**Kick-off: uncrewed powered parafoil for cargo delivery**

Our customer is a relief contractor that supplies cut-off villages and field clinics from one forward base. Roads fail and helicopters cost too much. It wants an uncrewed, wheeled vehicle that flies under a parafoil, carries goods in a removable case and comes back for more. We'll build 40 a year.

**What it must do**
- Carry 135 kg in one case, with clear room of at least 1.2 × 0.5 × 0.5 m.
- Fly 400 km on one filling.
- Take off and land within 50 m on rough grass.
- Take a 3 g turn, and a landing at 2.5 m/s sink.
- Be loaded by two people without lifting gear. Cases are packed elsewhere beforehand.
- Glide on under control if the engine stops.
- Stop its engine by a removable key, an outside button or a radio order.

**Limits**
- Vehicle and empty case together: 250 kg at most.
- Four vehicles with their cases in one container, 5,900 × 2,350 × 2,390 mm inside. Parts may come off for packing.
- Propeller guarded. A person who pushes on the guard with 400 N mustn't bend it.
- Outdoor use in sun, rain and dust.

**What it must fit**
- The customer's 42 m² wing, carried packed on board. It has two risers and two brake lines; each line needs up to 800 N over 0.9 m.
- A bought 1,500 mm propeller: six M8 on a 75 mm circle, 25.4 mm pilot.

**Cost and making**
This is a middle-priced product: cost matters, but a lost load costs more. We're a small builder of light vehicles and airframes. Tooling that pays back only over thousands is out, and the same few fitters build each vehicle from start to finish, so jobs must suit a bench.

# The design

x runs aft from the front axle, y sideways from the centre line, z up from the ground.

**1. Loads first**

I take 390 kg at take-off, with the wing aloft.
- Turn: 3 × 390 × 9.81 / 2 = 5,740 N at each main riser eye, taken as 5,750 N. A riser's rear leg adds up to 2,000 N at its own eye.
- Landing: the centre of mass lies about 1,085 mm behind the front axle, of a 1,915 mm wheelbase. A rear wheel carries 1,080 N at rest and 3,250 N at 3 g, taken as 3,300 N.
- Thrust: 1,100 N.

**2. The vehicle goes to the case**

Top loading means lifting some 160 kg to a roof at 1 m, which two people can't do. A ramp at the tail would lie under the propeller. So the case stays on the ground, and the crew rolls the vehicle back over it. Runners on the case slide into a hanging cradle, and hoists lift it 160 mm into a tunnel. On grass, with rolling drag of a tenth of the weight, a fuelled vehicle of some 245 kg takes about 240 N of push.

This sets the rest. The rear wheels stand 1,090 mm apart, so that the case passes between them. Tank and packed wing lie above it, the engine in the tail and the electronics in the nose.

One central hoist would let an off-centre load tip. I use two, 1,318 mm apart, and four stops that level the cradle. Four electric bolts slide in 5 mm beneath it, and the cradle is let down on them, so the lines don't carry it in flight. At 3 g, with the load in the middle, each bolt takes 160 × 3 × 9.81 / 4 = 1.2 kN. With all of it over one pair, that is 2.4 kN, against 5 kN.

**3. A frame beside the cargo**

A moulded composite shell needs large moulds and local inserts for every load. Welded aluminium loses strength at its seams and would need an oven for the whole frame. S355 tube can be welded on a table and left as it is.

Two trusses flank the case, with chords of 25 × 1.2 mm, 150 mm apart. For a landing, 3,300 N × 878 mm to the wing's arch / 150 mm gives 19.3 kN. On 109 mm² that is 177 MPa, without any relief from the masses behind. Three laser-cut arches of 3 mm carry the roof rails; the middle one stands under the main risers. The 8 mm hang plates see 5,750 / (20 × 8) = 36 MPa at the eye, and bolt on at three settings, 30 mm apart, to trim the vehicle.

**4. Legs that leave the tunnel free**

A through axle would block the case. Each rear wheel has a carrier on two 25 mm chromed rods, with a spring and damper inboard. Travel is 150 mm from full droop: 2.5² / (2 × 0.15) = 21 m/s², or 2.1 g on average while the wing still carries the weight. A plain spring peaks at twice that, so to stay below 3 g the damper must even out the force; its setting has to be worked out before the drop test.
- Rods: 3,300 N × 161 mm from strut to wheel, shared by two, gives 192 MPa.
- Axle: 3,300 N × 77 mm on its 20 mm shank gives 324 MPa, so it is 42CrMo4.

The front wheels hang on milled 7075 double wishbones.

**5. A slow propeller from a fast engine**

At the engine's 6,300 rpm a 1,500 mm propeller's tips would run at 495 m/s, beyond the speed of sound. A ribbed belt on pulleys of 64 and 152 mm brings that to 2,650 rpm and 208 m/s. It also lifts the propeller's axis 335 mm above the crankshaft. Gears would need an oil-tight case. The large pulley sits almost over the front one of two 6205 bearings. That bearing takes the belt's pull, 1.5 × 118 N·m / 76 mm = 2.3 kN, and the thrust too, together worth about 2.8 kN. With a rating of 14 kN it lasts (14 / 2.8)³ × 10⁶ / (60 × 2,650) = 790 h at full power, so it is a service part. An eccentric spindle tensions the belt.

The guard is of 6061 tube, to keep the tail light: two hoops on six stays, open at the bottom for the case. It is welded, then heat-treated as one piece, since its seams carry the push.

**6. What each drive needs, and has**

| Drive | Needs | Has |
|---|---|---|
| Propeller, 1,100 N standing thrust | 17.5 kW ideal, 29 kW at 60%: 105 N·m | 105 rated, 118 peak |
| Wing brake winch | 800 N × 32 mm = 25.6 N·m | 26 rated, 40 peak |
| Rear hoist, 52% of the load | 830 N × 32 mm = 27 N·m | 52 N·m, with brake |
| Steering at rest, brake off (lever from trail and tyre footprint) | 2 × 0.8 × 830 N × 41 mm × 25/30 = 45 N·m | 80 N·m |
| Wheel brake, to hold a front wheel at rest | 0.8 × 830 N × 165 mm = 110 N·m | 600 N / 127 mm² × 491 mm² × 2 × 0.4 × 62 mm = about 115 N·m; 173 N·m at the 900 N peak |

The wing winches have no holding brakes, so their lines run back to neutral if power fails.

**7. Gliding on after a stop**

Two 12.8 V batteries in series give 100 A; the landing flare draws about 61 A. Key, button, computer or radio order drops two relays that cut spark and fuel. Wing brakes and steering have their own feed. The outside button cuts that too, 5 s later, once the wheel brake is on.

A trunk cable runs aft along each side through fused junction boxes. The fuel hose crosses under the roof in clips, clear of the wing bag.

**8. A skin that carries no frame load**

The side panels are vacuum-formed, 2.5 mm thick: ASA, and flame-retardant polycarbonate round the engine. One-sided tools suit 40 a year. The long panels behind the nose are fixed near one end and slide in slotted lugs, since plastic grows far more than steel. The short nose panels are simply fixed.

**How it is made**
- Frame: sawn tube and laser-cut plate, welded on a table, powder-coated.
- Hubs, axles, pulleys: turned. Knuckles, wishbones, carriers: milled.
- Sheet parts: laser-cut, some bent. Rims and spinner: spun.
- Tank: rotomoulded HDPE. Camera bezel and channel mouths: printed nylon.
- Case: plywood panels in welded aluminium edging.
- Bought: engine, belt, propeller, wing, dampers, tyres, bearings, servos, batteries, electronics.

**Order of assembly**
1. Weld the trusses flat, join them, add arches and rails, coat.
2. Fit front suspension, steering, brakes and rear struts.
3. Fit decks, firewall, winches, tank, pump and wing.
4. Slide in the engine with its belt drive; bolt on the bulkhead.
5. Fit the electronics tray, built on the bench; lay the looms.
6. Fit panels, roof, hatches and canopy.
7. Fit rear legs, guard and propeller, then cradle and case.

For service, the tail cover drops out under the guard, the propeller and then the bulkhead with its guard come off for the belt, and the tank slides out sideways once its fittings are unscrewed.

**Check against the brief**
- 135 kg: hoists and bolts have the capacity; the loaded case is to be proof-loaded at 3 g.
- Case room: met; 1,322 × 568 × 553 mm clear above the lashing rings.
- 400 km: missed. 48 kg of fuel at 55 km/h allows 6.6 kg/h, which is little for a loaded two-stroke. If the wing glides 5:1, the mean mass of 366 kg takes 720 N of thrust, which is 16 kW ideal and 27 kW at 60%. At 0.4 kg/kWh that burns about 11 kg/h, and the fuel lasts some 240 km. The burn at cruise thrust must be measured and a second tank added, in two halves outside the trusses since the body is full, for 400 / 55 = 7.3 kg of fuel per kg/h above 6.6, or some 35 kg by this estimate, since its own weight brings the burn to 11.5 kg/h. Level flight at the 425 kg then taken off with needs 830 N, which is 19.6 kW ideal and 33 kW at 60%. That is this engine's whole peak and leaves nothing to climb with, so unless the measured thrust is well below this estimate, the second tank needs a stronger engine too. Its shape, mounts and fuel line wait for the measured burn; it raises the take-off weight and the loads in section 1.
- 50 m take-off: missed in still air. 1,100 N on 390 kg reaches 55 km/h in 41 m without drag, but in about 63 m if rough grass holds back a tenth of the weight. It needs a headwind. Still air takes at least 390 × 15.3² / (2 × 50) + 380 = 1,300 N, or 37 kW, which this engine hasn't got. Question to the buyer: is a headwind acceptable as a condition, of 2 m/s plus what the wing's drag, the closed guard and the added weight call for, or shall we fit a stronger, heavier engine? A headwind shortens only the run; the climb with the second tank may call for that engine anyway. Landing: to be tested.
- 3 g turn, 2.5 m/s landing: sized as above; to be proof-loaded and drop-tested.
- Two-person loading: to be tested on rough ground. The channel mouths flare by only 13 mm, and must be widened if the runners miss them.
- Controlled glide, engine stops: provided; to be tested.
- 250 kg: the budget is 195 kg; I estimate up to 223 kg as built, before the closed guard and the second tank. These and any stronger engine must fit into the 27 kg left. To be weighed.
- Container: met with the open guard. With guards and propellers off, pairs stand side by side, facing opposite ways, 2,260 mm wide; two lengths take about 5,530 mm. Cases ride in the tunnels, and guards lie above the roofs on a packing frame, in two layers: 1,268 + 2 × 253 = 1,774 mm high, plus the frame. The closed guards and the second tanks must come off too and find room there.
- 400 N on the guard: to be tested on the closed one. For the open one I estimate 190 MPa at 500 N, against 240 MPa yield.
- Wing brakes: 1 m of line, met. 800 N is met for short pulls, at 40 N·m / 32 mm = 1,250 N; friction where the line leaves the roof can take it past the continuous torque, so long pulls are to be tested, and call for a stronger motor if this one overheats.
- Propeller flange: met; six M8 on 75 mm, and a 25.35 mm spigot for the 25.4 mm pilot.
- Packed wing: not shown. Its bay holds 58 litres, and each riser needs a second leg for the rear eye. Question to the buyer: what is the packed size, and can the risers have that leg?
- Sun, rain, dust: to be tested. The roof's open slots round the rear riser eyes let rain in on the packed wing, and need covers.
- Cost: not costed.

Three hazards stay open. The blades sweep down to 395 mm, below the case's lid, so they must be stopped and level during loading; only the crew sees to that so far, and a propeller lock has to be added. At full lock a front tyre clears its cover by 9 mm, which mud can fill; if it jams, the covers must move outward.

The third is the guard: it rings the blade tips above and at the sides only; it keeps nobody from reaching in from ahead, below or behind, so the propeller is guarded only in part, and the brief's guard is missed. It must keep hands out on every side, with a part that comes off for loading and without which the engine can't start. A mesh across the rear hoop would stand only some 45 mm behind the blades, where fingers reach them through all but a fine one. So the guard's depth, its mesh, its stiffness under 400 N, the loading part and that part's switch in the stop loop have to be worked out together; the loss of thrust is to be measured.

I haven't put the closed guard, the propeller lock, the slot covers or the second tank into the model that follows. All four hold up its release; the engine waits for the buyer's answer and the measured cruise thrust.

design.py (build123d, millimetres) builds the pieces and their assembly, and ends with product, the parts list, where each made piece names the folder of its shop programs. Its other words: bodies: what moves as one, the first standing still; joins: how the copies of a body hold; joints: a tree, each at 0 in the pose drawn; stops: copies that meet at the end of a range; loops: pins that close a linkage; couples: gears, screws, belts and cables; rolls: how it runs on the floor; springs: their two ends; cables: drawn only; order: each copy with the way it comes from, and how far; show: about six seconds of the product at work; along: threaded on before the wire is fixed; carries: the load of its use; yearly: how many are made in a year; spec: the ratings, loads, sizes and flows of such a product; drives: what moves each axis; tools: tool points with their payload; balances: it walks, flies, swims or balances. Part 1 of 6:

FILE: design.py
"""STM: an uncrewed powered parafoil that carries 135 kg in a case slung under its body.

x runs from the nose to the tail, the front axle is at x = 0, and the vehicle's left side is -y.
The skin panels and the tank are drawn about the vehicle's datum, all other pieces about their own.
"""

import math
from functools import cache

from build123d import *


X, Y, Z = Vector(1, 0, 0), Vector(0, 1, 0), Vector(0, 0, 1)
SIDES = (-1, 1)
LOW = (Align.CENTER, Align.CENTER, Align.MIN)
HIGH = (Align.CENTER, Align.CENTER, Align.MAX)
CLEAR = {3: 3.4, 4: 4.5, 5: 5.5, 6: 6.6, 8: 9, 10: 11, 12: 13, 16: 17.5}  # clearance holes, ISO 273
TAP_DRILL = {3: 2.5, 4: 3.3, 5: 4.2, 6: 5, 8: 6.8, 10: 8.5, 12: 10.2, 16: 14}
LEAD_IN = 0.5
PRESS = 0.02  # by which a seat is smaller than its bearing: the middle of N7
SHRINK = 0.04  # the same for the propeller's C3 bearings, whose aluminium barrel runs warm: P7
PILOT, TAPPING_CLEAR = 3.4, 4.8  # for 4.2 tapping screws


def sin(degrees):
    return math.sin(math.radians(degrees))


def cos(degrees):
    return math.cos(math.radians(degrees))


def tan(degrees):
    return math.tan(math.radians(degrees))


# ---- Axes
WHEELBASE = 1915
FRONT_Y, REAR_Y = 354, 545  # half tracks; at full lock, at any height of the wheel, a front tyre stays 9 from its cover
TYRE_D, TYRE_W = 330, 96
AXLE_Z = TYRE_D / 2
PROP_X, PROP_Z, PROP_R = 2305, 1145, 750  # the blades clear the guard by 50 and more
CRANK_Z = 810
BUMP, DROOP = 115, 35  # travel of the rear legs
ARM_UP, ARM_DOWN = 13, 28.5  # of the wishbones from level, which gives the front wheels the same travel
STEER = 30  # of the servo arm, which turns the inner wheel by 25
LIFT = 160  # of the cargo case
BRAKE_PULL = 1000  # of each wing brake line

WALL, SEAM, SPLIT_SEAM = 2.5, 1.5, 3  # the side panels grow into the middle seam in the sun
BOND = 0.05  # adhesive between bonded pieces
SIDE_Y, BELT_Z = 420, 828
EAVE_Y, EAVE_Z, SHOULDER_BULGE = 282, 1005, 8
ROOF_X, ROOF_Y, ROOF_Z = 302, 240, 1007
BELT_R, EAVE_R, CREASE_R, NOSE_R, TIP_R = 14, 20, 8, 30, 14
BROW_X, SPLIT_X, TAIL_X = 262, 1037, 2160
HATCH_X, HATCH_L, HATCH_Z, HATCH_GAP = (310, 1061), 701, 760, 2.5
SKIRT_Y, SKIRT_W = 365, 95  # the chamfer round the arch: where it ends, and how wide it is
ARCH = ((270, 152), (444, 152), (705, 471), (1810, 533))  # the skirt's lower edge, as (x, z)
ARCH_R = (45, 70, 75)
LEG_X, LEG_Z, LEG_Y, LEG_FLARE = (1835, 2010), 320, 382, 20
TAIL_Z, TAIL_T, SKIN_END = 610, 1.2, TAIL_X - 2
TAIL_TIP, TAIL_KNEE, TAIL_FOOT = (TAIL_X, 404, 806), (LEG_X[1], SIDE_Y, 668), (TAIL_X, 290, TAIL_Z)
SCOOP, SCOOP_DEPTH = ((306, 706), (688, 703), (612, 607), (231, 585)), 32
INTAKE = ((606, 678), (646, 678), (614, 640), (574, 636))
CROWN = ((236, ROOF_Z), (-140, 772), (-468, 420))  # the nose's ridge, as (x, z)
CHEEK = ((BROW_X, SIDE_Y), (-44, 194), (-400, -196))  # plan of the canopy's side at belt height
FLANK, FLANK_RAKE = ((270, SIDE_Y), (38, 297), (-160, 68)), 35  # plan of the nose's side at belt height
CHIN, CHIN_Z, CHIN_LEAN = ((-452, 52), (-243, 301)), 412, 7
LIP_Z, LIP_LEAN = 250, 24
TIP, TIP_SWEEP, NOSE_DRAFT = ((-468, 420), (-444, 195)), 14, 3.5
NOSE_Z, NOSE_END = (154, 872), 292
BELLY = ((-445, 0, 195), (-330, 0, NOSE_Z[0]), (-200, 465, NOSE_Z[0] - 2))
SPAT_Y, SPAT_Z, SPAT_R, SPAT_RIM, SPAT_LAP, COVER_T = 465, 260, 185, 22, 18, 2
COVER_R, COVER_NUT = SPAT_R - SPAT_LAP / 2, (16, 7, 6)  # the nut: foot, boss, height
COVER_SCREWS = [(s * x, z) for s in SIDES for x, z in ((COVER_R, SPAT_Z - 30), (COVER_R * cos(60), SPAT_Z + COVER_R * sin(60)))]
# The wheel arch's flare: depth from its rim, growth of its radius, drift of its centre in x and z
FLARE = ((0, 0, 0, 0), (48, 36, 22, 12), (100, 67, 38, 18), (170, 99, 51, 20), (260, 133, 60, 20))
FLARE_BLEND, FLARE_FOOT = 30, (26, 270)  # the centre, in x and z, of the arc that the flank panel is cut to
LAP = WALL + 0.3  # how far the nose steps in under the flank panel
# The canopy's edge, from the roof round its right side to the front
CANOPY_EDGE = (
    (ROOF_X - 3, 0, ROOF_Z), (ROOF_X - 3, ROOF_Y - SEAM, ROOF_Z), (BROW_X - 5, ROOF_Y - SEAM, ROOF_Z), (BROW_X - 5, 283, 1003), (252, 386, 880),
    (208, 392, 840), (-44, 288, 726), (-398, 78, 486), (-366, 40, 562), (-374, 0, 560),
)
CANOPY_TILT, CANOPY_GAP, CANOPY_R = -38, 0.4, 25
CANOPY_FOOT = 527  # along its draw: its two lowest corners are cut flat, to stand on the router
LAMP, LAMP_W, LAMP_T = ((-334, 494), (-192, 590), (-62, 668)), 26, 3
BEZEL, BEZEL_T = ((440, 33), (395, 42), (222, 22)), 3  # the dark shield on the nose's tip: circles, as (z, radius)
CAMERA_Y, CAMERA_Z, CAMERA_D, CAMERA_L, CAMERA_BOSS = 18, 392, 19, 26, 7
BEZEL_SCREWS, NOSE_BEAM_X, NOSE_BEAM_Z, BACKING = ((16, 297), (16, 343)), -442, 320, (18, 48, 64)  # the backing: socket, width, height
PROBE, PROBE_HEAD, PROBE_L, PROBE_STUB, LAMP_STUB, LEAD_HOLE = (472, 508), (33, 50, 62), 94, 9, 7, 7
NECK_X = 1730
NECK_APEX, NECK_BALL, NECK_R = (1785, 0, 985), (TAIL_X, 0, 1150), 118
NECK_TOP, NECK_CREASE, NECK_FOOT = (TAIL_X, 0, 1264), (TAIL_X, 105, 1236), (TAIL_X, 182, ROOF_Z)
HINGE_L, HINGE_W, HINGE_T, HINGE_RISE, HINGE_HOLES, HINGE_OPEN = 50, 28, 1.5, 3, 15, 105
HINGE_Y, ROOF_FALL = ROOF_Y + SEAM / 2, math.degrees(math.atan2(ROOF_Z - EAVE_Z, EAVE_Y - ROOF_Y))
HINGE_X = [x + inset for x in HATCH_X for inset in (120, HATCH_L - 120)]
CANOPY_HINGE_X, CANOPY_HINGE_Y = ROOF_X - SEAM / 2, 150
NECK_SCREW_X, RIVET_NUT = (1760, 1940, 2120), (7, 12)
TAIL_SCREWS, TAIL_VENTS = ((235, 690), (222, 890)), (24, 150, range(730, 891, 40))  # the vents: height, length, levels
HATCH_MIDDLES = [x + HATCH_L / 2 for x in HATCH_X]
# Quarter-turn latches shut the hatches and the canopy
CAM_THREAD, CAM_FLANGE, CAM_GRIP, CAM, KEEPER_AT, KEEPER, KEEPER_TAP = 16, 24, 8.2, (21, 10, 3), 26.5, (10, 22), (12, 15)
CANOPY_LATCH_AT, CANOPY_LATCH_Y, CAM_HOLE, CAM_HOLE_BACK = 45, 55, 50, 11  # degrees down the ridge; the cam hooks under the rim of a hole in the nose

TUBE, HEAVY, LIGHT, BEAM, RAIL = (25, 1.2), (30, 2, 40), (20, 1.2), (40, 1.5), (25, 1.5)  # side, wall, and depth where it differs
TUBE_R, HALF = 3, TUBE[0] / 2
VENT, VENT_AT = 3, 70
TRUSS_Y, DECK_Z, TRAY_Z = 368, 790, 640
TOP_Z, LOW_Z = DECK_Z - HALF, TRAY_Z - HALF
INNER_Y, OUTER_Y = TRUSS_Y - HALF, TRUSS_Y + HALF
ARCH_X, TANK_BEARER_X = (285, SPLIT_X, 1760), 705  # the last arch, with the firewall, stands a third of the fan's diameter ahead of the fan
FRONT_X = ARCH_X[0]
GUIDE_X = 72
POST_X = (WHEELBASE - GUIDE_X, WHEELBASE + GUIDE_X)
POST_Z, POST_INNER = 322, TRUSS_Y - HEAVY[0] / 2
POST_Y = POST_INNER + HEAVY[2]
TRUSS_X = (FRONT_X + HALF, POST_X[0] - HEAVY[0] / 2)
TRUSS_L, TIE_L = TRUSS_X[1] - TRUSS_X[0], 2 * GUIDE_X - HEAVY[0]
FRAME_END = POST_X[1] + HEAVY[0] / 2
WEB_BAYS, WEB_MITRE = 6, 55
WEB_RISE = DECK_Z - TUBE[0] - TRAY_Z
BEAM_Z = 207
FOOT_Z, BEAM_TOP = BEAM_Z - BEAM[0] / 2, BEAM_Z + BEAM[0] / 2
KNEE_Z, KNEE_LEAN = 270, 40
KEEL_L, KEEL_Y, KEEL_Z = 420, (25, 70), (FOOT_Z - HALF, LOW_Z)
KEEL_X = (FRONT_X - HALF + BEAM[0] - KEEL_L, FRONT_X - HALF - KEEL_L)
VEE_Y, VEE_LEAN, NOSE_BRACE_X = 110, 30, 290
BRACE_X, BRACE_SWEEP = 75, 50
ROOF_RAIL_X, ROOF_RAIL_Y, ROOF_RAIL_Z = 270, 220, ROOF_Z - WALL - HALF
THRUST_X, THRUST_L, THRUST_Z, ROOF_BRACE_RISE = 2018, 100, ROOF_RAIL_Z - RAIL[0], 37.5
ARCH_T, PLATE_T, LUG_T, BULKHEAD_T = 3, 4, 3, 8
END_T, END_SCREWS, SLEEVE = 5, 26, (CLEAR[8], 14)
END_X = TAIL_X - BULKHEAD_T - END_T
BEARER_Z = 630
BEARER_TOP = BEARER_Z + HEAVY[2] / 2
LUG_W, LUG_REACH, LUG_LAP, LUG_SLOT, SLIDER = 30, 27, 16, (17, 10.3), (6.2, 10, 5, 18, 1.5)
# Where each panel is held: x, z, and the way from there to the tube that carries the lug. Behind its fixed lugs it slides as it warms.
HIGH_LUG, LOW_LUG = DECK_Z - TUBE[0] - LUG_REACH, TRAY_Z + LUG_REACH
STANDOFFS = {
    "Nose": [(FRONT_X - HALF - LUG_REACH, z, X) for z in (505, 745)],
    "Flank": [(FRONT_X + HALF + LUG_REACH, 440, -X), (350, HIGH_LUG, Z), (880, HIGH_LUG, Z), (1005, LOW_LUG, -Z)],
    "Quarter": [(1110, LOW_LUG, -Z), (1250, HIGH_LUG, Z), (1573, LOW_LUG, -Z), (WHEELBASE, HIGH_LUG, Z)],
}
FIXED_LUGS = {"Nose": 2, "Flank": 2, "Quarter": 1}
STANDOFF_L, STANDOFF_TAP = SIDE_Y - WALL - BOND - OUTER_Y - LUG_T, (14, 17)
HANG_X, HANG_Z, HANG_R, HANG_EYE, HANG_T = 1030, 1041, 17, 14, 8
# Each riser has two legs, to a hang plate and to a riser lug, which meet 500 above the plate. The centre of mass lies at x = 1085 at take-off
# and at 1200 dry and unloaded, so the vehicle hangs between 3 and 11 degrees nose up.
RISER_X, RISER_RISE, RISER_ARM = 1670, 40, (40, 30)  # the rear leg's eye and slope; the arm that carries the lug: how far behind the eye, how long
RISER_Y = ROOF_RAIL_Y - HALF - RISER_ARM[1] - PLATE_T / 2
RISER_SLOT, RISER_SLOT_X, TRIM = (80, 50, 12), RISER_X - 15, (5, 1.5)  # the roof is open round the shackle; its edge trim: width, thickness
HINGE_ARM_L = 90
HANG_BOLT_X, HANG_TRIMS = (1000, 1100), (0, 30, 60)  # the hang plates can be set back by these steps
CANOPY_SCREWS = [(CANOPY_HINGE_X + HINGE_Y - ROOF_RAIL_Y, s * CANOPY_HINGE_Y + t * HINGE_HOLES) for s in SIDES for t in SIDES]
HANG_Y = ROOF_RAIL_Y - HALF - HANG_T / 2
DECK_T = 1
DECK_TOP = DECK_Z + DECK_T
DECK_X = (ARCH_X[0] + 2, ARCH_X[2] - 2)
DECK_L = [abs(x - ARCH_X[1]) - 2 for x in DECK_X]
STRAP_AT, STRAP_W, STRAP_T = (203, 533), 25, 1.5  # from each deck's outer end
STRAP_X = [DECK_X[0] + d for d in STRAP_AT] + [DECK_X[1] - d for d in STRAP_AT]
LOOM_Y, LOOM_Z, LOOM_HOLE = 362, 814, 25
FUEL_Y, FUEL_Z, FUEL_PASS = -58, 822, (235, 900)
FIREWALL_T, FIREWALL_TOP, FIREWALL_SCREWS = 0.5, (286, 976), ((290, 805), (150, 968))
# Lugs on the first two arches hold the tops of the skin's narrow pillars: length, width, middle in y, half the screws' spacing
PILLAR_LUG = (44, 26, 254, 12.5)
ARCH_EDGE = ((OUTER_Y, DECK_Z), (402, 812), (402, BELT_Z), (268, ROOF_Z - WALL - LUG_T - (268 - ROOF_Y) * tan(ROOF_FALL)))
ARCH_WINDOW, ARCH_SLOTS_Y, ARCH_SLOT_Z = ((300, 870), (210, 948), (130, 960)), ((36, 124), (198, 268)), (805, 852)
END_ARCH_WINDOW = ((42, 870), (72, 812), (258, 812), (276, 853), (334, 853), (258, 952), (170, 955), (90, 968))
BULKHEAD_EDGE = ((275, 608), (275, 700), (245, 760), (245, 940), (268, 965), (268, 1003), (168, 1003), (92, 1178))
BULKHEAD_WINDOW, BULKHEAD_R = ((170, 645), (200, 690), (200, 915), (110, 915), (70, 1030)), 98

# ---- Guard. It is welded with 4643 filler, then solution-treated, trued in its jig and aged as one, which brings the seams back to T6 (240 MPa).
# A push of 500 N anywhere on the rear hoop gives 180 MPa at a stay's root and 190 MPa in the hoop.
RING_D, RING_WALL, RING_L, RING_BORE, RING_FLANGE, RING_PCD = 190, 10, 74, 104, 8, 148
STAY_X, STAY_D, STAY_WALL, RUNG_D, HOOP_D, GUARD_WALL = 2214, 25, 3, 16, 25, 1.5
HOOPS = ((2294, 805), (2400, 850))  # x and radius
SPOKES, SPOKE_SPREAD = (-120, 0, 120), 10  # from upright
STAY_ANGLES = [spoke + s * SPOKE_SPREAD for spoke in SPOKES for s in SIDES]
STAY_BEND, STAY_BEND_R, HOOP_SPAN, RUNG_R = 45, 130, 263, 378
STAY_ROOT = RING_D / 2 - RING_WALL + 1
STAY_TAIL = (HOOPS[0][0] - STAY_X - STAY_BEND_R * (1 - cos(STAY_BEND))) / sin(STAY_BEND)
STAY_RUN = HOOPS[0][1] - STAY_ROOT - STAY_BEND_R * sin(STAY_BEND) - STAY_TAIL * cos(STAY_BEND)
SPACER_L, RUNG_HALF = math.dist(*HOOPS), RUNG_R * tan(SPOKE_SPREAD)
COPE_BACK, COPE_PLAY = 8.5, 0.25  # a notched end stops this short of the other tube's axis; the notch is this much wider than the tube

# ---- Wheels; z of their pieces runs outboard from the tyre's middle
RIM = ((28, 1.25), (74.75, 1.25), (74.75, 32), (92, 35))  # middle of the sheet of one half, for a 6 inch bead
RIM_T, RIM_R, RIM_PCD, RIM_SCREWS = 2.5, 9, 84, 6
TIE_PCD, TIE_BOLTS = 118, 8  # they hold the halves together against the tyre's pressure, also off the hub
STEM_D, STEM_Z, STEM_ANGLE = 8, 17, 30  # the tube's valve
HUB_Z, HUB_D, HUB_FLANGE, HUB_COLLAR, HUB_WAIST = (-59, 26), (68, 56), (104, 10), 18, 50
WHEEL_BEARING, BEARING_Z = (20, 42, 12), (-50, 14)  # 6004
HUB_SPACER = (21, 25, 0.03)  # bore, outside, and what it is longer than the hub's shoulders are apart: the axle nut, at 50 N m, takes that up
DISC_D, DISC_T, DISC_PCD, DISC_SCREWS, DISC_TAP = 150, 3, 55, 4, (12, 15)
AXLE_SEAT, AXLE_SHANK, AXLE_END, WASHER_T = -77, 42, 52, 3
SHAFT_TAP = (24, 30)  # depths of thread and drill of the M10 in the axles

# ---- Front suspension and steering
KNUCKLE_W, KNUCKLE_H, KNUCKLE_END, TRAIL = 44, 70, 70, 30
KINGPIN_D, KINGPIN_Y, KINGPIN_EYES = 25, FRONT_Y + AXLE_SEAT - KNUCKLE_W / 2, (-69, 70)
KINGPIN_BUSH = (KINGPIN_D, 30, 25, 36, 3)  # bore, outside, length, flange and its thickness
KINGPIN_SHOULDER = KNUCKLE_H / 2 + KINGPIN_BUSH[4] + 0.1
ARM_BUSH, EYE_BUSH = (14, 16, 17, 22, 1), (12, 14, 25)
ARM_L, ARM_REST, ARM_T, ARM_BASE, ARM_TIP, ARM_SLOT, ARM_BOSS, ARM_DAMPER = 208, 18, 24, 67, 26, 25.4, 13, 152
PIVOT_Y = KINGPIN_Y - ARM_L * cos(ARM_REST)
PIVOT_Z = [AXLE_Z + z + ARM_L * sin(ARM_REST) for z in KINGPIN_EYES]
PLATE_X = ARM_BASE + ARM_BUSH[4] + 0.3  # the inner faces of the suspension plates, from the kingpin
PIN_D, PIN_GRIP, PIVOT_BORE, PIVOT_GROUND = 12, 2 * ARM_TIP + 0.6, 10.4, ARM_BUSH[0] - 0.04
TOWER = (100, 566)
DAMPER_D, DAMPER_ROD, EYE_L, EYE_TAP, SEAT_T, SEAT_SPIGOT = 34, 14, 45, (20, 24), 6, 4
SPRING_D, SPRING_WIRE, FRONT_SEAT = 55, 7.5, 50
CALIPER_SCREWS, CALIPER_PORT = (TRAIL + 30, 25), (TRAIL + 80, 28, 32)
STEER_ARM, STEER_ARM_T, BALL_H, BALL_D = (115, -16), 12, 24, 22
SERVO_X, CRANK_L, CRANK_Y, CRANK_T, CRANK_SQUARE, INNER_BALL_Z = 170, 85, 30, 8, 16, 252
SERVO_Z, SERVO_SCREWS, SERVO_D, SERVO_L = INNER_BALL_Z + 9, 32, 76, 147
STEER_STOP_X, STEER_STOP_Z = SERVO_X + 3, (165, SERVO_Z - PLATE_T)  # these carry the servo; the crank meets them two degrees past its range
CRANK_TOP = INNER_BALL_Z - BALL_H / 2
ROD_END_L, JAM_T = 38, 4
BRAKE_X, BRAKE_Z, BRAKE_Y, BRAKE_SCREWS, BRAKE_RISE, BRAKE_STROKE = FRONT_X - LIGHT[0] / 2 - PLATE_T, 420, 75, 27, 24, 15
ACTUATOR_L, MASTER_PORTS = 95, ((-57, 0, BRAKE_RISE), (-38, 0, BRAKE_RISE + 22))
LIDAR_X, LIDAR_Z, LIDAR_SCREWS, LIDAR_PLUG = -TRAIL - PLATE_X - PLATE_T, 225, 28, (0, 8, 30)


def damper_eye(angle):
    """Where a front damper stands on its wishbone, in (y, z), with the wishbone this far above level."""
    return PIVOT_Y + ARM_DAMPER * cos(angle), PIVOT_Z[1] + ARM_DAMPER * sin(angle)


DAMPER_L = math.dist(TOWER, damper_eye(-ARM_REST))
FRONT_SPRING_L = DAMPER_L - EYE_L - SEAT_T - FRONT_SEAT
OUTER_BALL = Vector(STEER_ARM[0] - TRAIL, KINGPIN_Y + STEER_ARM[1], AXLE_Z + STEER_ARM_T / 2 + BALL_H / 2)
INNER_BALL = Vector(SERVO_X - CRANK_L, CRANK_Y, INNER_BALL_Z)
TRACK_L = (OUTER_BALL - INNER_BALL).length

# ---- Rear legs
GUIDE_Y, GUIDE_D, GUIDE_RIB, GUIDE_BORE, GUIDE_Z, GUIDE_SCREW_Z = 442, 36, 16, 26.5, (312, 497), (345, 470)
ROD_D, ROD_SEAT, ROD_TAP, ROD_BUSH, WIPER, GUIDE_TAP = 25, 32, 24, (25, 28, 25), (25, 32, 4), (22, 26)
ROD_GROUND = ROD_D - 0.06  # f7 once it is chromed
CARRIER_H, CARRIER_Y = 44, REAR_Y + AXLE_SEAT
CARRIER_TOP = AXLE_Z + CARRIER_H / 2
ROD_L, BUFFER_H = GUIDE_Z[1] + DROOP - CARRIER_TOP + ROD_SEAT, GUIDE_Z[0] - CARRIER_TOP - BUMP
STRUT_Y, STRUT_Z, STRUT_PLATE_T, STRUT_RIB_H = 384, 523, 6, 30
REAR_SPRING_L = STRUT_Z - CARRIER_TOP - SEAT_T
LEG_COVER_X, LEG_COVER_Z, LEG_COVER_T, LEG_COVER_W = 99, (LEG_Z, 608), 1.5, 25

# ---- Engine and belt drive
ENGINE_X, ENGINE_FEET, ENGINE_FOOT_Y, BED_T = 2071, (1885, POST_X[1]), 110, 5
MOUNT_D, MOUNT_H, SNUBBER, SNUBBER_FLOOR, SNUBBER_GAP = 40, 25, (44, 52), 3, 5
ENGINE_BASE = BEARER_TOP + BED_T + MOUNT_H
CYLINDER_X, PORT_Y, PORT_Z, PORT_SCREWS, INTAKE_Z = -100, 200, -68, 30, 80
SILENCER, TAIL_PIPE = (28, -145, 86, 300), (-100, 30)  # its axis in x and z from the crankshaft's face, its diameter and its length
SHIELD_X, SHIELD_Y, SHIELD_Z, SHIELD_T, SHIELD_REACH = (2032, 2145), 145, (625, ENGINE_BASE - MOUNT_H + 5), 1.5, 85
SHIELD_SCREW_Y, SHIELD_TAP, BRACKET_FOOT = 20, (13, 16), 72
FAN_D, FAN_X, STARTER, SNORKEL = 170, (-255, -200), (-76, 78, 62), (0, 150, 40)  # the last two: y, z, diameter
DUCT_X, DUCT_Y, DUCT_TOP, DUCT_T, DUCT_FOOT = POST_X[0] + HEAVY[0] / 2, ROOF_RAIL_Y - HALF - BOND, ROOF_Z - 5, 0.8, (80, 24)
DUCT_SCREW_X, DUCT_SCREW_Y, DUCT_GAP, SEAL_LAP, SEAL_T = 1825, 50, 8, 10, 1.5
BRACKET_T, BRACKET_PILOT, BRACKET_PCD, STEADY = 20, 60, 110, (150, THRUST_Z)  # the thrust presses on the two steadies
PULLEY_X, PULLEY_W, PULLEY_D = ENGINE_X + BRACKET_T + 3, 53, (64, 152)
RIBS, RIB_PITCH, RIB_DEPTH, RIB_ANGLE, RIB_ROOT, BELT_T = 14, 3.56, 3, 40, 0.25, 3  # ISO 9982 section PK
RIB_MIDDLES = [PULLEY_W / 2 + (k - (RIBS - 1) / 2) * RIB_PITCH for k in range(RIBS)]
PULLEY_WEB, PULLEY_PCD, PULLEY_RECESS, CRANK_D, CRANK_KEY = (22, 30), 88, 12, 25, (8, 7, 28)
ECCENTRIC, SPINDLE_COLLAR, SPINDLE_SEAT, SPINDLE_WASHER, SPINDLE_TAP, STUB_TAP = 10, 54, 26, (13, 33, 4), (26, 32), (20, 25)
STUB_L, STUB_FLATS, TENSION_NUT = BRACKET_T + 4, (20, 4.5), (36, 5)  # flats: across, long; nut: across, thick
PROP_BEARING, PROP_BEARING_X = (25, 52, 15), (2110, 2232)  # 6205
# The steel spacer between the inner rings is faced to its own barrel, 0.06 longer than the shoulders are apart. The spindle's screw, at 50 N m,
# shortens it by 0.04 and the barrel outgrows it by 0.06 as it warms, so the bearings stay within their axial play.
SPINDLE_SPACER = (26, 32, 0.06)
BARREL_D, FLANGE_D, ADAPTOR_T, SPINNER_PLATE_T, CLAMP_T = 68, 96, 8, 2, 6
PROP_HUB, PROP_PILOT, PROP_PCD = 50, 25.4, 75
FLANGE_X = PROP_X - PROP_HUB / 2 - SPINNER_PLATE_T - ADAPTOR_T
BARREL_Z = (PULLEY_X + PULLEY_WEB[1] - PROP_BEARING_X[0], FLANGE_X - PROP_BEARING_X[0])  # the faces that the pulley and the propeller seat on
# The blade's sections: radius, chord, thickness, pitch angle, rake
BLADE = ((40, 52, 44, 20, 0), (100, 54, 42, 24, 3), (165, 80, 34, 30, 6), (260, 152, 24, 28, 11), (420, 166, 17, 21, 20), (600, 108, 11, 15, 31), (PROP_R, 54, 5, 12, 41))
# The spinner's rim stands well behind the stays, since the thrust moves it toward them.
SPINNER_X, SPINNER_R, SPINNER_L, SPINNER_DOME, SPINNER_T, SPINNER_SLOT, POST_TAP = 2256, 112, 129, 95, 1.5, 66, (15, 19)
SKIRT_SCREW_X, SKIRT_ANGLES = SPINNER_X + 9, [22.5 + 45 * k for k in range(8)]
THROTTLE_H, THROTTLE_SCREWS = 50, 33
ENGINE_PLUG, THROTTLE_PLUG, INJECTOR = (-180, 97, -32), (0, -78, 30), (0, 46, 40)

# ---- Winches, tank and wing
HOUSING, HOUSING_WALL, HOUSING_R = (90, 70, 76), 8, 9
WINCH_Z, WINCH_Y = DECK_TOP + HOUSING[2] / 2, 160
DRUM_D, DRUM_FLANGE, DRUM_W, DRUM_SHAFT, DRUM_KEY, LINE_D = 60, 72, 50, 15, (5, 5, 36), 4
WINCH_BEARING, MOTOR_PILOT, MOTOR_SCREWS, WINCH_SCREWS, ENCODER_SCREWS = (15, 28, 7), 40, (32, 22), (18, 18), 25  # 6902
MOTOR_D, MOTOR_L, ENCODER_L = 60, 145, 28
LINE_R, DRUM_RIM, DRUM_ANCHOR = (DRUM_D + LINE_D) / 2, 4, (-19, 12, 18)  # the knot's pocket: place, diameter, depth
DRUM_HOLES = (13, 10, 17)  # four that lighten it: diameter, x, y
WINCH_REACH = ARCH_T / 2 + HOUSING[0] / 2
LINE_X, FAIRLEAD_X = ARCH_X[1] + WINCH_REACH - LINE_R, 1062  # a brake line leaves its drum close to the arch
HOIST_X = (ARCH_X[0] + WINCH_REACH + LINE_R, ARCH_X[2] - WINCH_REACH - LINE_R)
PANEL_THREAD, FAIRLEAD_D, FAIRLEAD_L, FAIRLEAD_Z = 22, 32, 12, ROOF_RAIL_Z - HALF  # M22 x 1.5, as on the switches
BAY = ((340, DECK_TOP), (340, 850), (255, 972))  # the right half of the tank's and the wing bag's section
BAY_R, TANK_X, TANK_WALL, WING_X = 20, (400, 1010), 3.5, (1135, 1655)
# Four rubber buffers on the arches hold the tank lengthwise, at its stiff lower corners; the front two stand on posts.
TANK_BUFFER, TANK_BUFFER_AT, TANK_PLAY, BUFFER_POST = (50, 25, 10), (300, 822), 0.5, (10, 16)  # the buffer: diameter, height, depth of its M8
BUFFER_POST_L = TANK_X[0] - TANK_PLAY - TANK_BUFFER[1] - ARCH_X[0] - ARCH_T / 2
TANK_GROOVE, TANK_GROOVE_X = 30, (-160, 0, 160)
FILLER, FILLER_D, OUTLET_D, BOSS_WALL, BOSS_H, BOSS_DEEP = (962, -135), 42, 16, 4, 4, 8  # M42 x 2 and M16 x 1.5
SHOULDER = Vector(0, BAY[1][0] - BAY[2][0], BAY[1][1] - BAY[2][1])
SENDER_AT, SENDER_WAY = Vector(625, -(BAY[1][0] + BAY[2][0]) / 2, (BAY[1][1] + BAY[2][1]) / 2), Vector(0, SHOULDER.Z, SHOULDER.Y).normalized()
SENDER_L, SENDER_PLUG = 175, (-22, 0, 9)
PUMP, PUMP_SCREWS, PUMP_L, PUMP_INLET, PUMP_PLUG, VALVE_L = (1095, 45), 30, 118, 32, (-29, 0, 85), 54

# ---- Cargo case, and the cradle that lifts it
CASE_X, CASE_L, CASE_W, CASE_H = 2925, 1340, 580, 568
CASE_PANEL, CASE_FLOOR, CASE_LID, EDGING, CASE_POST = 4, 9, 4, (25, 2), 50
BAND_L, BAND_W, BAND_Z, BAND_T, BAND_BLOCK, BAND_POST, BAND_RAIL = 1410, 640, 408, 2, 165, 32, 28
GUSSET, BAND_RIB_X = (22, 45), (0, BAND_L / 2 - BAND_BLOCK + 3, BAND_BLOCK - BAND_L / 2 - 3)  # the gussets flare the posts' feet and the floor's corners
RUNNER, RUNNER_Y, RUNNER_SLOT = (50, 6), 338, (18, 36)  # its slots: width, and the web between two
# The cargo is strapped down to six rings on the floor, so that it doesn't bear on the doors
LASH_X, LASH_Y, LASH_SCREWS, LASH_T, TEE_NUT = (-560, 0, 560), 245, 25, 3, (7.5, 8, 19, 1.5)  # the nut: barrel and its length, flange and its thickness
KNOB_X, KNOB_Y, TOGGLE_AT = (-640, 195, 355), 300, (628, 495)
TOGGLE_SCREWS, KEEPER_SCREWS, TOGGLE_HOOK = (15, 17.5), (-62, 14), -51
DOOR_TOP, DOOR_PLAY, DOOR_STUDS, STUD_D, DOOR_TILT = CASE_H - 2, 0.3, (50, 200), 7.1, 8
CHANNEL, CHANNEL_Y, CHANNEL_X, CRADLE_BAR = (30, 25, 3), 348, (326, 1715), (30, 3)
CHANNEL_Z = CASE_H - CHANNEL[2]
# The hoists draw both channels up against four stops on the frame, which level a cradle that is loaded off centre or hangs on a slope
CRADLE_TOP, CRADLE_STOP_X, CRADLE_SIDE_PLAY = CHANNEL_Z + CHANNEL[0] + LIFT, (HOIST_X[0] + 45, TRUSS_X[1] - TRUSS_L / WEB_BAYS), 2
MOUTH_L, MOUTH_FLARE, MOUTH_SOCKET, MOUTH_WALL = 28, 13, 16, 3
CRADLE_GUIDE_Y, CRADLE_PLAY, CRADLE_RAMP = ((HOUSING[1] - HOUSING_WALL) / 2, 290), 4, 20
# The cradle's stop bolts keep the case from sliding forward; as it rises, the case stops ramp it onto them and lock it from behind.
STOP_X, STOP_Y, STOP_D, LINE_BUSH = 339, 333, 12, (LINE_D + 0.5, 8, CRADLE_BAR[0] + 1.5, 14, 1.5)
CASE_TRAVEL = CASE_X - BAND_L / 2 - STOP_X - STOP_D / 2
CASE_STOP_X, CASE_STOP_Y = CASE_X - CASE_TRAVEL + BAND_L / 2 + 3, 305
LATCH_X, LATCH_Y, BOLT_D, BOLT_STROKE, LATCH_L, LATCH_SCREWS = (808, 1318), 366, 16, 26, 30, ((2, 18), (32, 18))
LATCH_PLUG = (30, 36, LATCH_L / 2)
LATCH_Z = CHANNEL_Z + LIFT - BOLT_D / 2 - 5  # the bolts slide in 5 below the levelled cradle, which is then let down on them

# ---- Electrics
TRAY_T, TRAY_EDGE, TRAY_SCREW_X, BRACE_SCREW = 2, ((-140, 130), (-12, 312), (272, 312)), (-120, -20, 262), 275
TRAY_TOP = TRAY_Z + TRAY_T
BATTERY, BATTERY_AT, CLAMP_W, CLAMP_FOOT, CLAMP_SHEET = (181, 167, 77), (172, 190), 40, 24, 1.5
CLAMP_SCREWS, TERMINALS, SHOE_W, PAD_T = BATTERY[1] / 2 + 15, (-70, 50), 100, 2
AVIONICS, AVIONICS_X, AVIONICS_WALL, AVIONICS_FLOOR, LID_T = (220, 140, 48), 145, 4, 8, 3
GASKET_T, LID_SPACER, FLOOR_TAP, SEAL_WASHER = 3, (4.3, 7, 2), (5.8, 6.4), (5.3, 10, 1)  # the lid squeezes the foam down to the spacers
ISOLATOR_H, ISOLATORS, LID_SCREWS, LID_TAP = 12, (95, 44), (103, 63), (11, 14)
AVIONICS_Z, GLAND_Y, GLAND_Z = TRAY_TOP + ISOLATOR_H, (-42, -14, 14, 42), 36
BOARD, BOARD_X, BOARD_T, BOARD_HOLES, BOARD_RISE = (130, 96), -25, 1.6, (60, 43), 6
BOARD_PLUGS = ((-50, GLAND_Y[1], 0), (54, -8, 0))
COMPUTER, COMPUTER_X, COMPUTER_SCREWS, COMPUTER_SOCKETS, COMPUTER_PLUG = (50, 68, 12), 74, 40, (13, 20), 3
CONTACTOR, CONTACTOR_X, CONTACTOR_SCREWS, CONTACTOR_SOCKETS = (66, 110, 50), -85, 42, (15, 38)
SATCOM_AT, GNSS_AT, ANTENNA_D, ANTENNA_H, PLUG = (10, 185), (1400, -60), 62, 20, 8  # a socket stands PLUG out of its box
MASTER, MASTER_AT, MASTER_STUDS, RADIO, RADIO_AT, RADIO_SOCKETS, BOX_SCREWS = (56, 88, 44), (28, 264), (-33, -11, 11, 33), (56, 76, 26), (28, -250), (16, 24), 37
JUNCTION, JUNCTION_SOCKETS, JUNCTION_X, NOSE_JUNCTION = (76, 30, 36), (-27, -9, 9, 27), (352, 1172, 1610), (-50, 128)
FUSE_LID, RELAY, RELAY_AT = (64, 4, 26), (40, 50, 32), (1690, -300)
CONTROLLER, CONTROLLER_AT, CONTROLLER_SOCKETS, TRAY_HOLE = (110, 70, 28), (1705, -200), (-39, -13, 13, 39), (48, 118)
TRUNK_D, CLIP_AT, CLIP_FOOT, CLIP_LEAD = 14, (270, 490), 15, 12.5  # from each deck's outer end; a latch's lead runs outboard of the trunk
# The fuel hose and the leads of the pump and the GNSS receiver cross the wing's bay in clips under the roof, clear of the bag's way in and out
ROOF_CLIP_X, ROOF_CLIP_RISE, ROOF_CLIP_BORE, ROOF_CLIP_FOOT = (1140, 1390, 1640), 14, 8, 20
ROOF_LOOM_Z, PUMP_LEAD_Y = ROOF_Z - WALL - ROOF_CLIP_RISE, PUMP[1] + PUMP_PLUG[0] - 22
STOP_AT, KEY_AT, SWITCH_L = (352, 120), (352, 175), 38

# ---------------------------------------------------------------- features
def at(point=(0, 0, 0), up=Z, along=None):
    """The place at a point whose z runs up, and whose x runs along."""
    up = Vector(up).normalized()
    along = Vector(along or (Y if abs(up.X) > 0.99 else X))
    return Location(Plane(Vector(point), x_dir=along - up * along.dot(up), z_dir=up))


def peg(d, start, end, *points, up=Z, mode=Mode.ADD):
    """Cylinders along up, from start to end as measured from each point."""
    with Locations(*[at(Vector(point) + up * min(start, end), up) for point in points or [(0, 0, 0)]]):
        Cylinder(d / 2, abs(end - start), align=LOW, mode=mode)


def bore(d, start, end, *points, up=Z):
    peg(d, start, end, *points, up=up, mode=Mode.SUBTRACT)


def lead_in(d, *points, up=Z):
    """Chamfers the mouths of holes that open toward up."""
    with Locations(*[at(point, up) for point in points]):
        Cone(d / 2, d / 2 + LEAD_IN, LEAD_IN, align=HIGH, mode=Mode.SUBTRACT)


def blind_taps(d, depths, *points, up=Z):
    """Blind tapped holes that go in along up; depths: of the thread and of the drill."""
    for size, depth in zip((d, TAP_DRILL[d]), depths):
        bore(size, 0, depth, *points, up=up)


def block(xs, ys, zs, mode=Mode.ADD):
    with Locations(Vector(*[(a + b) / 2 for a, b in (xs, ys, zs)])):
        Box(*[abs(b - a) for a, b in (xs, ys, zs)], mode=mode)


def holes(d, points):
    with Locations(*points):
        Circle(d / 2, mode=Mode.SUBTRACT)


def corners(x, y):
    return [(a * x, b * y) for a in SIDES for b in SIDES]


def both(points):
    """Points, and their mirror images across the second axis."""
    return [(s * u, v) for s in SIDES for u, v in points]


def circle(pcd, count, first=0):
    return [(pcd / 2 * cos(first + k * 360 / count), pcd / 2 * sin(first + k * 360 / count)) for k in range(count)]


def outline(points, radius=0, mode=Mode.ADD):
    """A polygon with rounded corners: one radius for all, or one for each."""
    radii = radius if isinstance(radius, (list, tuple)) else [radius] * len(points)
    area = sum(a[0] * b[1] - a[1] * b[0] for a, b in zip(points, [*points[1:], points[0]]))
    with BuildSketch() as sketch:
        Polygon(*(points if area > 0 else points[::-1]), align=None)
        rounded(sketch, points, radii)
    add(sketch.sketch, mode=mode)


def symmetric(half, radius=0, mode=Mode.ADD):
    """The outline that is given by its right half."""
    radii = list(radius) if isinstance(radius, (list, tuple)) else [radius] * len(half)
    outline([*half, *[(-u, v) for u, v in half[::-1]]], radii + radii[::-1], mode)


def rounded(sketch, points, radii):
    for point, radius in zip(points, radii):
        if radius:
            fillet(sketch.vertices().sort_by_distance(point)[0], radius)


def profile(*steps):
    """A turned contour as (radius, z), from steps of (diameter, from, to, chamfer at its start, chamfer at its end)."""
    points = []
    for d, start, end, *edges in steps:
        first, last = [*edges, 0, 0][:2]
        points += [(d / 2 - first, start), (d / 2, start + abs(first)), (d / 2, end - abs(last)), (d / 2 - last, end)]
    return list(dict.fromkeys(points))


def tapped_hole(d, thread, drill):
    """The contour of a blind tapped hole, as (radius, depth) from its mouth."""
    return [(d / 2, 0), (d / 2, thread), (TAP_DRILL[d] / 2, thread), (TAP_DRILL[d] / 2, drill), (0, drill)]


def turned(outer, inner=None):
    """Revolves the room between an outer and an inner contour about z."""
    inner = inner or [(0, outer[0][1]), (0, outer[-1][1])]
    with BuildSketch(Plane.XZ) as section:
        Polygon(*outer, *inner[::-1], align=None)
    revolve(section.sketch, Axis.Z)


def turned_piece(outer, inner=None):
    with BuildPart() as part:
        turned(outer, inner)
    return part.part


def ribbon(points, radius, thickness):
    """A strip of even thickness along a line with rounded corners."""
    with BuildSketch() as sketch:
        with BuildLine() as line:
            FilletPolyline(*points, radius=radius)
        trace(line.line, thickness)
    return sketch.sketch


def folded(points, thickness, width):
    """Sheet bent along the middle line through the points in (x, z), to an inside radius of its thickness."""
    extrude(Plane.XZ * ribbon(points, 1.5 * thickness, thickness), width / 2, both=True)


def flanged(web, thickness, flanges):
    """Sheet on z = 0 with square flanges, bent to an inside radius of its thickness. Each flange: the ends of its edge, with the web to their left;
    1 for up or -1 for down; and its sketch, with x along that edge and y running on from the bend."""
    extrude(web, thickness)
    for start, end, up, flap in flanges:
        edge = Vector(end) - Vector(start)
        way, centre = edge.normalized(), Vector(start) + Z * thickness * (0.5 + 1.5 * up)
        out = way.cross(Z)
        with BuildSketch(Plane(start, x_dir=way, z_dir=out)) as section:
            Rectangle(edge.length, thickness, align=Align.MIN)
        revolve(section.sketch, Axis(centre, -way * up), 90)
        extrude(Plane(centre + out * thickness, x_dir=way, z_dir=out * up) * flap, thickness * up)


def blank(points, *bores):
    """A polygon with holes, each as (diameter, points)."""
    with BuildSketch() as sketch:
        outline(points)
        for d, centres in bores:
            holes(d, centres)
    return sketch.sketch


def flap(start, end, up, reach, *bores):
    long = math.dist(start, end)
    return start, end, up, blank([(0, 0), (long, 0), (long, reach), (0, reach)], *bores)


# ---------------------------------------------------------------- standard parts
HEADS = {3: (5.5, 2.5), 4: (7, 3), 5: (8.5, 4), 6: (10, 5), 8: (13, 6), 10: (16, 8), 12: (18, 10), 16: (24, 14)}
BUTTONS = {4: (7.6, 2.2, 2.5), 5: (9.5, 2.75, 3), 6: (10.5, 3.3, 4), 8: (14, 4.4, 5), 10: (17.5, 5.5, 6)}
NUTS = {5: (8, 4.7, 6.2), 6: (10, 5.2, 7), 8: (13, 6.8, 9.2), 10: (16, 8.4, 11.4), 12: (18, 10.8, 14.4), 16: (24, 14.8, 19.6)}


def hexagon(across, start, end, mode=Mode.ADD):
    with BuildSketch(Plane.XY.offset(start)) as sketch:
        RegularPolygon(across / 2, 6, major_radius=False)
    extrude(sketch.sketch, end - start, mode=mode)


@cache
def cap_screw(d, length):
    head, key = HEADS[d]
    with BuildPart() as part:
        turned(profile((d, -length, 0, 0.5), (head, 0, d, 0, d / 10)))
        hexagon(key, 0.45 * d, d, Mode.SUBTRACT)
    return part.part


@cache
def button_screw(d, length):
    head, high, key = BUTTONS[d]
    with BuildPart() as part:
        turned([*profile((d, -length, 0, 0.5)), (head / 2, 0), (head / 2, 0.15 * high), (0.4 * head, 0.6 * high), (0.65 * key, high)])
        hexagon(key, 0.4 * high, high, Mode.SUBTRACT)
    return part.part


@cache
def tapping_screw(length=13):
    with BuildPart() as part:
        turned([(0.4, -length), (2.1, 3.4 - length), (2.1, 0), (4, 0), (4, 2), (2.6, 3.5)])
        for x, y in ((2, 0.5), (0.5, 2)):
            block((-x, x), (-y, y), (1.5, 3.5), Mode.SUBTRACT)
    return part.part


@cache
def lock_nut(d):
    across, high, whole = NUTS[d]
    with BuildPart() as part:
        hexagon(across, 0, high)
        turned([(0.47 * across, high), (0.4 * across, whole)])
        bore(d, 0, whole)
    return part.part


def thin_nut(d):
    with BuildPart() as part:
        hexagon(NUTS[d][0], 0, d / 2)
        bore(d, 0, d / 2)
    return part.part


def sleeve(inside, outside, length, flange=0, rim=0):
    """A washer, ring, spring or bush from z = 0 upward; a flange lies below z = 0."""
    with BuildPart() as part:
        peg(outside, 0, length - rim)
        if flange:
            peg(flange, -rim, 0)
        bore(inside, -rim, length)
    return part.part


def bearing_ring(size, outer):
    """The balls of a deep-groove bearing are drawn as a rib on its inner ring, in the outer ring's groove"""
    inside, outside, width = size
    race, balls = (inside + share * (outside - inside) for share in (0.32, 0.7))
    play = 0.1 if outer else 0
    start, end = width / 3 - play / 2, 2 * width / 3 + play / 2
    track = profile((race + play, 0, start), (balls + play, start, end), (race + play, end, width))
    return turned_piece(profile((outside, 0, width)), track) if outer else turned_piece(track, profile((inside, 0, width)))


def clip(groove, outside, thickness, mouth):
    with BuildPart() as part:
        peg(outside, 0, thickness)
        bore(groove, 0, thickness)
        block((0, outside), (-mouth / 2, mouth / 2), (0, thickness), Mode.SUBTRACT)
    return part.part


def key(width, height, length):
    """A parallel key, DIN 6885 A: along z about its middle, its height along x."""
    with BuildPart() as part:
        with BuildSketch(Plane.YZ):
            SlotOverall(length, width, rotation=90)
        extrude(amount=height)
    return part.part


def clinch_nut():
    return turned_piece(profile((6.4, -0.9, 0), (8.7, 0, 2)), profile((5, -0.9, 2)))


def make_rivet_nut():
    """Flush, and drawn as set in a roof rail, whose top is at z = 0."""
    d, long = RIVET_NUT
    return turned_piece(profile((d, -long, 0)), profile((5, -long, 0)))


def gland():
    with BuildPart() as part:
        turned(profile((16, -8, 0), (15.2, 0, 5.5), (21.2, 5.5, 25, 0, 3)))
        hexagon(19, 0, 3.5)
        bore(11, -8, 25)
    return part.part


# ---------------------------------------------------------------- skin
# Each body takes an inset: 0 is the outside of the panels, WALL their inside and the face of the forming tool.
def facet(a, b, c, inset, out=(0, 1, 0)):
    """The plane through three points, facing out, moved in by the inset."""
    normal = (Vector(b) - Vector(a)).cross(Vector(c) - Vector(a)).normalized()
    normal *= math.copysign(1, normal.dot(Vector(out)))
    return Plane(Vector(a) - normal * inset, z_dir=normal)


def bevel(a, b, wide, deep, inset, y=SIDE_Y):
    """The facet that falls from the side, on the right of the line a to b, deep over wide."""
    way = (Vector(*b) - Vector(*a)).normalized()
    return facet((a[0], y, a[1]), (b[0], y, b[1]), (a[0] + way.Y * wide, y - deep, a[1] - way.X * wide), inset)


def skirt(a, b, inset):
    """The chamfer that ends on the stretch a to b of the skirt's edge."""
    return bevel(a, b, SKIRT_W, SIDE_Y - SKIRT_Y, inset, SKIRT_Y)


def outside(*planes, rounding=0):
    """The room that lies outside all these facets."""
    with BuildPart() as part:
        with Locations((1000, 350, 600)):
            Box(3400, 400, 1800)
        for plane in planes:
            split(bisect_by=plane, keep=Keep.TOP)
        if rounding:
            fillet([e for e in part.edges() if sum(all(abs(p.to_local_coords(e @ t).Z) < 1e-4 for t in (0, 1)) for p in planes) == 2], rounding)
    return part.part


def edges_on(shape, test):
    return [e for e in shape.edges() if all(test(e @ t) for t in (0.05, 0.5, 0.95))]


def soften(part, radius, inset, where):
    """Rounds the creases that pass the test, concentric with those of the other insets."""
    for convex in (False, True):
        creases, rims = [], [(face, set(face.edges())) for face in part.faces()]
        for edge in edges_on(part.part, where):
            normals = [face.normal_at(edge @ 0.5) for face, rim in rims if edge in rim]
            if len(normals) == 2 and normals[0].get_angle(normals[1]) > 3:
                if part.part.is_inside(edge @ 0.5 + (normals[0] - normals[1]).normalized() * 0.5) != convex:
                    creases.append(edge)
        if creases:
            fillet(creases, radius - inset if convex else radius + inset)


def body_section(inset):
    """The right half of the body's cross-section, in (y, z)."""
    eave, belt = Vector(EAVE_Y, EAVE_Z), Vector(SIDE_Y, BELT_Z)
    bulge = (eave + belt) / 2 + (belt - eave).normalized().rotate(Axis.Z, 90) * SHOULDER_BULGE
    ridge = (-50, EAVE_Z + (ROOF_Z - EAVE_Z) * (EAVE_Y + 50) / (EAVE_Y - ROOF_Y))
    with BuildSketch() as sketch:
        with BuildLine():
            Polyline(belt, (SIDE_Y, -50), (-50, -50), ridge, eave)
            ThreePointArc(eave, bulge, belt)
        make_face()
        fillet(sketch.vertices().sort_by_distance(eave)[0], EAVE_R)
        fillet(sketch.vertices().sort_by_distance(belt)[0], BELT_R)
        if inset:
            offset(amount=-inset, kind=Kind.INTERSECTION)
    return sketch.sketch


def hull(x0, x1, inset):
    with BuildPart() as part:
        with BuildSketch(Plane.YZ.offset(x0)):
            add(body_section(inset))
        extrude(amount=x1 - x0)
    return part.part


def swept_arc(plan, lean, inset):
    """All that lies inside a surface: an arc through a plan at belt height, drawn along the line of lean."""
    lean = Vector(lean).normalized()
    plane = Plane((*plan[0], BELT_Z), z_dir=lean)
    points = [plane.to_local_coords(Vector(*p, BELT_Z)) for p in plan]
    arc = Edge.make_three_point_arc(*[(p.X, p.Y) for p in points])
    with BuildPart() as part:
        with BuildSketch(plane):
            with Locations(arc.arc_center):
                Circle(arc.radius - inset)
        extrude(amount=1500, both=True)
    return part.part


def crown(inset):
    """The sphere that forms the top of the nose."""
    arc = Edge.make_three_point_arc(*[(x, 0, z) for x, z in CROWN])
    with BuildPart() as part:
        with Locations(arc.arc_center):
            Sphere(arc.radius - inset, rotation=(90, 0, 0))
    return part.part


def cheek(inset):
    return swept_arc(CHEEK, (0, EAVE_Y - SIDE_Y, EAVE_Z - BELT_Z), inset)


def flank(inset):
    return swept_arc(FLANK, Vector(0, 0, 1).rotate(Axis.Y, FLANK_RAKE), inset)


def arch_outline(r, x=0, z=SPAT_Z):
    with BuildSketch() as sketch:
        with BuildLine():
            Polyline((x - r, z), (x - r, 0), (x + r, 0), (x + r, z))
            ThreePointArc((x + r, z), (x, z + r), (x - r, z))
        make_face()
    return sketch.sketch


def flare_outline(row, inset):
    before, after = FLARE[max(row - 1, 0)], FLARE[min(row + 1, len(FLARE) - 1)]
    grow, dx, dz = [(b - a) / (after[0] - before[0]) for a, b in zip(before[1:], after[1:])]
    slant = math.hypot(1, grow, math.hypot(dx, dz) / 2)
    _, radius, x, z = FLARE[row]
    return arch_outline(SPAT_R + SPAT_RIM + radius - inset * slant, x - inset * dx * grow / slant, SPAT_Z + z - inset * dz * grow / slant)


def flare(inset):
    with BuildPart() as part:
        for row, (deep, *_) in enumerate(FLARE):
            with BuildSketch(Plane.XZ.offset(deep - SPAT_Y)):
                add(flare_outline(row, inset))
        loft()
        if inset:
            split(bisect_by=Plane.XZ.offset(inset - SPAT_Y))
        fillet(edges_on(part.part, lambda p: p.Y > SPAT_Y - inset - 0.1 and p.Z > 1), CREASE_R - inset)
    return part.part


def bonnet(inset):
    """The nose's ridge between the camera window and the canopy, drafted toward the side."""
    arc = Edge.make_three_point_arc(*[(x, 0, z) for x, z in CROWN])
    draft = math.radians(NOSE_DRAFT)
    radius = arc.radius - inset / math.cos(draft)
    with BuildPart() as part:
        with Locations(arc.arc_center - Vector(0, 50, 0)):
            Cone(radius + 50 * math.tan(draft), radius - 500 * math.tan(draft), 550, rotation=(-90, 0, 0), align=LOW)
    return part.part


def tip_facet(inset):
    top, foot = (Vector(x, 0, z) for x, z in TIP)
    return facet(top, foot, top + Y.rotate(Axis.Z, -TIP_SWEEP), inset, -X)

def chin_room(inset):
    """The room in front of the chin and its lip."""
    a, b = (Vector(x, y, CHIN_Z) for x, y in CHIN)
    out = (b - a).normalized().rotate(Axis.Z, 90)
    down = (-Z - out * tan(CHIN_LEAN)) * (CHIN_Z - LIP_Z)
    with BuildPart() as part:
        block((-650, 250), (-100, 500), (-50, 850))
        split(bisect_by=facet(a, b, a + down, inset))
        split(bisect_by=facet(a + down, b + down, b + down - Z + out * tan(LIP_LEAN), inset))
    return part.part


def scoop_relief(inset):
    """A dent in the nose's hidden lap that clears the front of the scoop."""
    with BuildPart() as part:
        with Locations((SCOOP[3][0] + 44, SIDE_Y + 185, SCOOP[3][1] + 35)):
            Sphere(200 + inset)
    return part.part


@cache
def nose_body(inset):
    def skin(p):
        return p.Y > -29 and 101 < p.Z < 899 and p.X < 379

    with BuildPart() as part:
        block((-550, 380), (-30, SIDE_Y - LAP - inset), (100, 900))
        add(flank(inset), mode=Mode.INTERSECT)
        add(cheek(inset), mode=Mode.INTERSECT)
        add(chin_room(inset), mode=Mode.SUBTRACT)
        soften(part, NOSE_R, inset, lambda p: skin(p) and p.X > -549)
        split(bisect_by=facet((0, SIDE_Y, BELT_Z), (1, SIDE_Y, BELT_Z), (0, EAVE_Y, EAVE_Z), inset + 2 * LAP), keep=Keep.BOTTOM)
        add(bonnet(inset), mode=Mode.INTERSECT)
        split(bisect_by=tip_facet(inset), keep=Keep.BOTTOM)
        soften(part, TIP_R, inset, skin)
        add(outside(skirt(*ARCH[:2], inset + LAP), Plane.YZ), mode=Mode.SUBTRACT)
        soften(part, 2 * NOSE_R, inset, lambda p: skin(p) and p.X > 1)
        add(flare(inset))
        soften(part, FLARE_BLEND, inset, skin)
        add(scoop_relief(inset), mode=Mode.SUBTRACT)
        soften(part, CREASE_R, inset, skin)
        split(bisect_by=facet(*BELLY, inset, -Z), keep=Keep.BOTTOM)
        soften(part, CREASE_R - 1, inset, lambda p: skin(p) and p.X < 0)
    return part.part


def canopy_outline():
    """The canopy's edge as seen along its draw."""
    edge = [(p.X, p.Y) for p in (Vector(point).rotate(Axis.Y, -CANOPY_TILT) for point in CANOPY_EDGE)]
    with BuildSketch() as sketch:
        with BuildLine():
            Polyline(*edge[7:], *edge[:6])
            ThreePointArc(*edge[5:8])
        make_face()
        mirror(about=Plane.XZ)
        rounded(sketch, [(x, s * y) for x, y in (edge[2], edge[8]) for s in SIDES], [7] * 4)
    return sketch.sketch


def crease_x(z):
    return FLANK[0][0] + (z - BELT_Z) * tan(FLANK_RAKE)


def nose_outline():
    with BuildSketch() as sketch:
        outline([(x, z) for x, z in zip((-490, NOSE_END, NOSE_END, -490), sorted(NOSE_Z * 2))])
        add(arch_outline(SPAT_R - SPAT_LAP), mode=Mode.SUBTRACT)
    return sketch.sketch


def panel(body, edge, y0):
    """A formed panel: the skin of a body, trimmed to its outline as seen from the side, from y0 outward."""
    with BuildPart() as part:
        add(body(0))
        add(body(WALL), mode=Mode.SUBTRACT)
        with BuildSketch(Plane.XZ.offset(-y0)):
            add(edge)
        extrude(amount=-SPAT_Y - 10, mode=Mode.INTERSECT)
    return part.part


def left(piece):
    with BuildPart() as part:
        add(piece)
        mirror(about=Plane.XZ, mode=Mode.REPLACE)
    return part.part


def drilled(piece, *bores):
    with BuildPart() as part:
        add(piece)
        for d, point, way in bores:
            bore(d, -8, 8, point, up=way)
    return part.part


def tip_place(y, z):
    """A point on the nose's tip, and the way out there."""
    plane = tip_facet(0)
    return Axis((0, y, z), -X).intersect(plane), plane.z_dir


def camera_place():
    return tip_place(CAMERA_Y, CAMERA_Z)[0], -X


def canopy_latch(s=1, back=0):
    """The place of a latch on the canopy's outside, or so much further up the ridge; its x points down the ridge."""
    arc = Edge.make_three_point_arc(*[(x, 0, z) for x, z in CROWN])
    out = Z.rotate(Axis.X, -s * math.degrees(CANOPY_LATCH_Y / arc.radius)).rotate(Axis.Y, math.degrees(back / arc.radius) - CANOPY_LATCH_AT)
    return at(arc.arc_center + out * (arc.radius + CANOPY_GAP + WALL), out, -Z)


def hole_at(d, place, deep=0):
    return d, (place * Location((0, 0, -deep))).position, Plane(place).z_dir


def lamp_lead():
    """Where the lamp's lead goes through the nose."""
    return min(flank(0).faces().filter_by(GeomType.CYLINDER)[0].find_intersection_points(Axis((LAMP[1][0], SPAT_Y, LAMP[1][1]), -Y)), key=lambda hit: -hit[0].Y)


def nose_holes():
    screws = [(CLEAR[4], Vector(x, SPAT_Y, z), Y) for x, z in COVER_SCREWS] + [(TAPPING_CLEAR, *tip_place(*point)) for point in BEZEL_SCREWS]
    return (CAMERA_D + 1.5, *camera_place()), (LEAD_HOLE, *lamp_lead()), hole_at(CAM_HOLE, canopy_latch(back=CAM_HOLE_BACK), 2 * WALL), *screws


@cache
def make_nose_right():
    return drilled(panel(nose_body, nose_outline(), SEAM / 2), *nose_holes())


def make_nose_left():
    return left(make_nose_right())


def scoop(inset):
    a, b, c, d = SCOOP
    return outside(bevel(d, a, b[0] - a[0], SCOOP_DEPTH * 1.2, inset), bevel(a, b, 22, SCOOP_DEPTH, inset), bevel(b, c, 22, SCOOP_DEPTH, inset), bevel(c, d, 38, SCOOP_DEPTH, inset))


@cache
def flank_body(inset):
    """The side from the wheel arch to the middle seam."""
    with BuildPart() as part:
        add(hull(20, SPLIT_X + 60, inset))
        split(bisect_by=skirt(*ARCH[:2], inset), keep=Keep.BOTTOM)
        add(outside(skirt(*ARCH[1:3], inset), skirt(*ARCH[2:4], inset), rounding=120 + inset), mode=Mode.SUBTRACT)
        add(scoop(inset), mode=Mode.SUBTRACT)
        soften(part, CREASE_R, inset, lambda p: p.Y > 300 and 0 < p.Z < 750 and 21 < p.X < SPLIT_X + 59)
    return part.part


def hatch_openings():
    with BuildSketch() as sketch:
        with Locations(*[(x - HATCH_GAP, HATCH_Z - HATCH_GAP) for x in HATCH_X]):
            RectangleRounded(HATCH_L + 2 * HATCH_GAP, 400, 7, align=(Align.MIN, Align.MIN))
    return sketch.sketch


def arch_z(x):
    (x0, z0), (x1, z1) = ARCH[2:]
    return z0 + (z1 - z0) * (x - x0) / (x1 - x0)
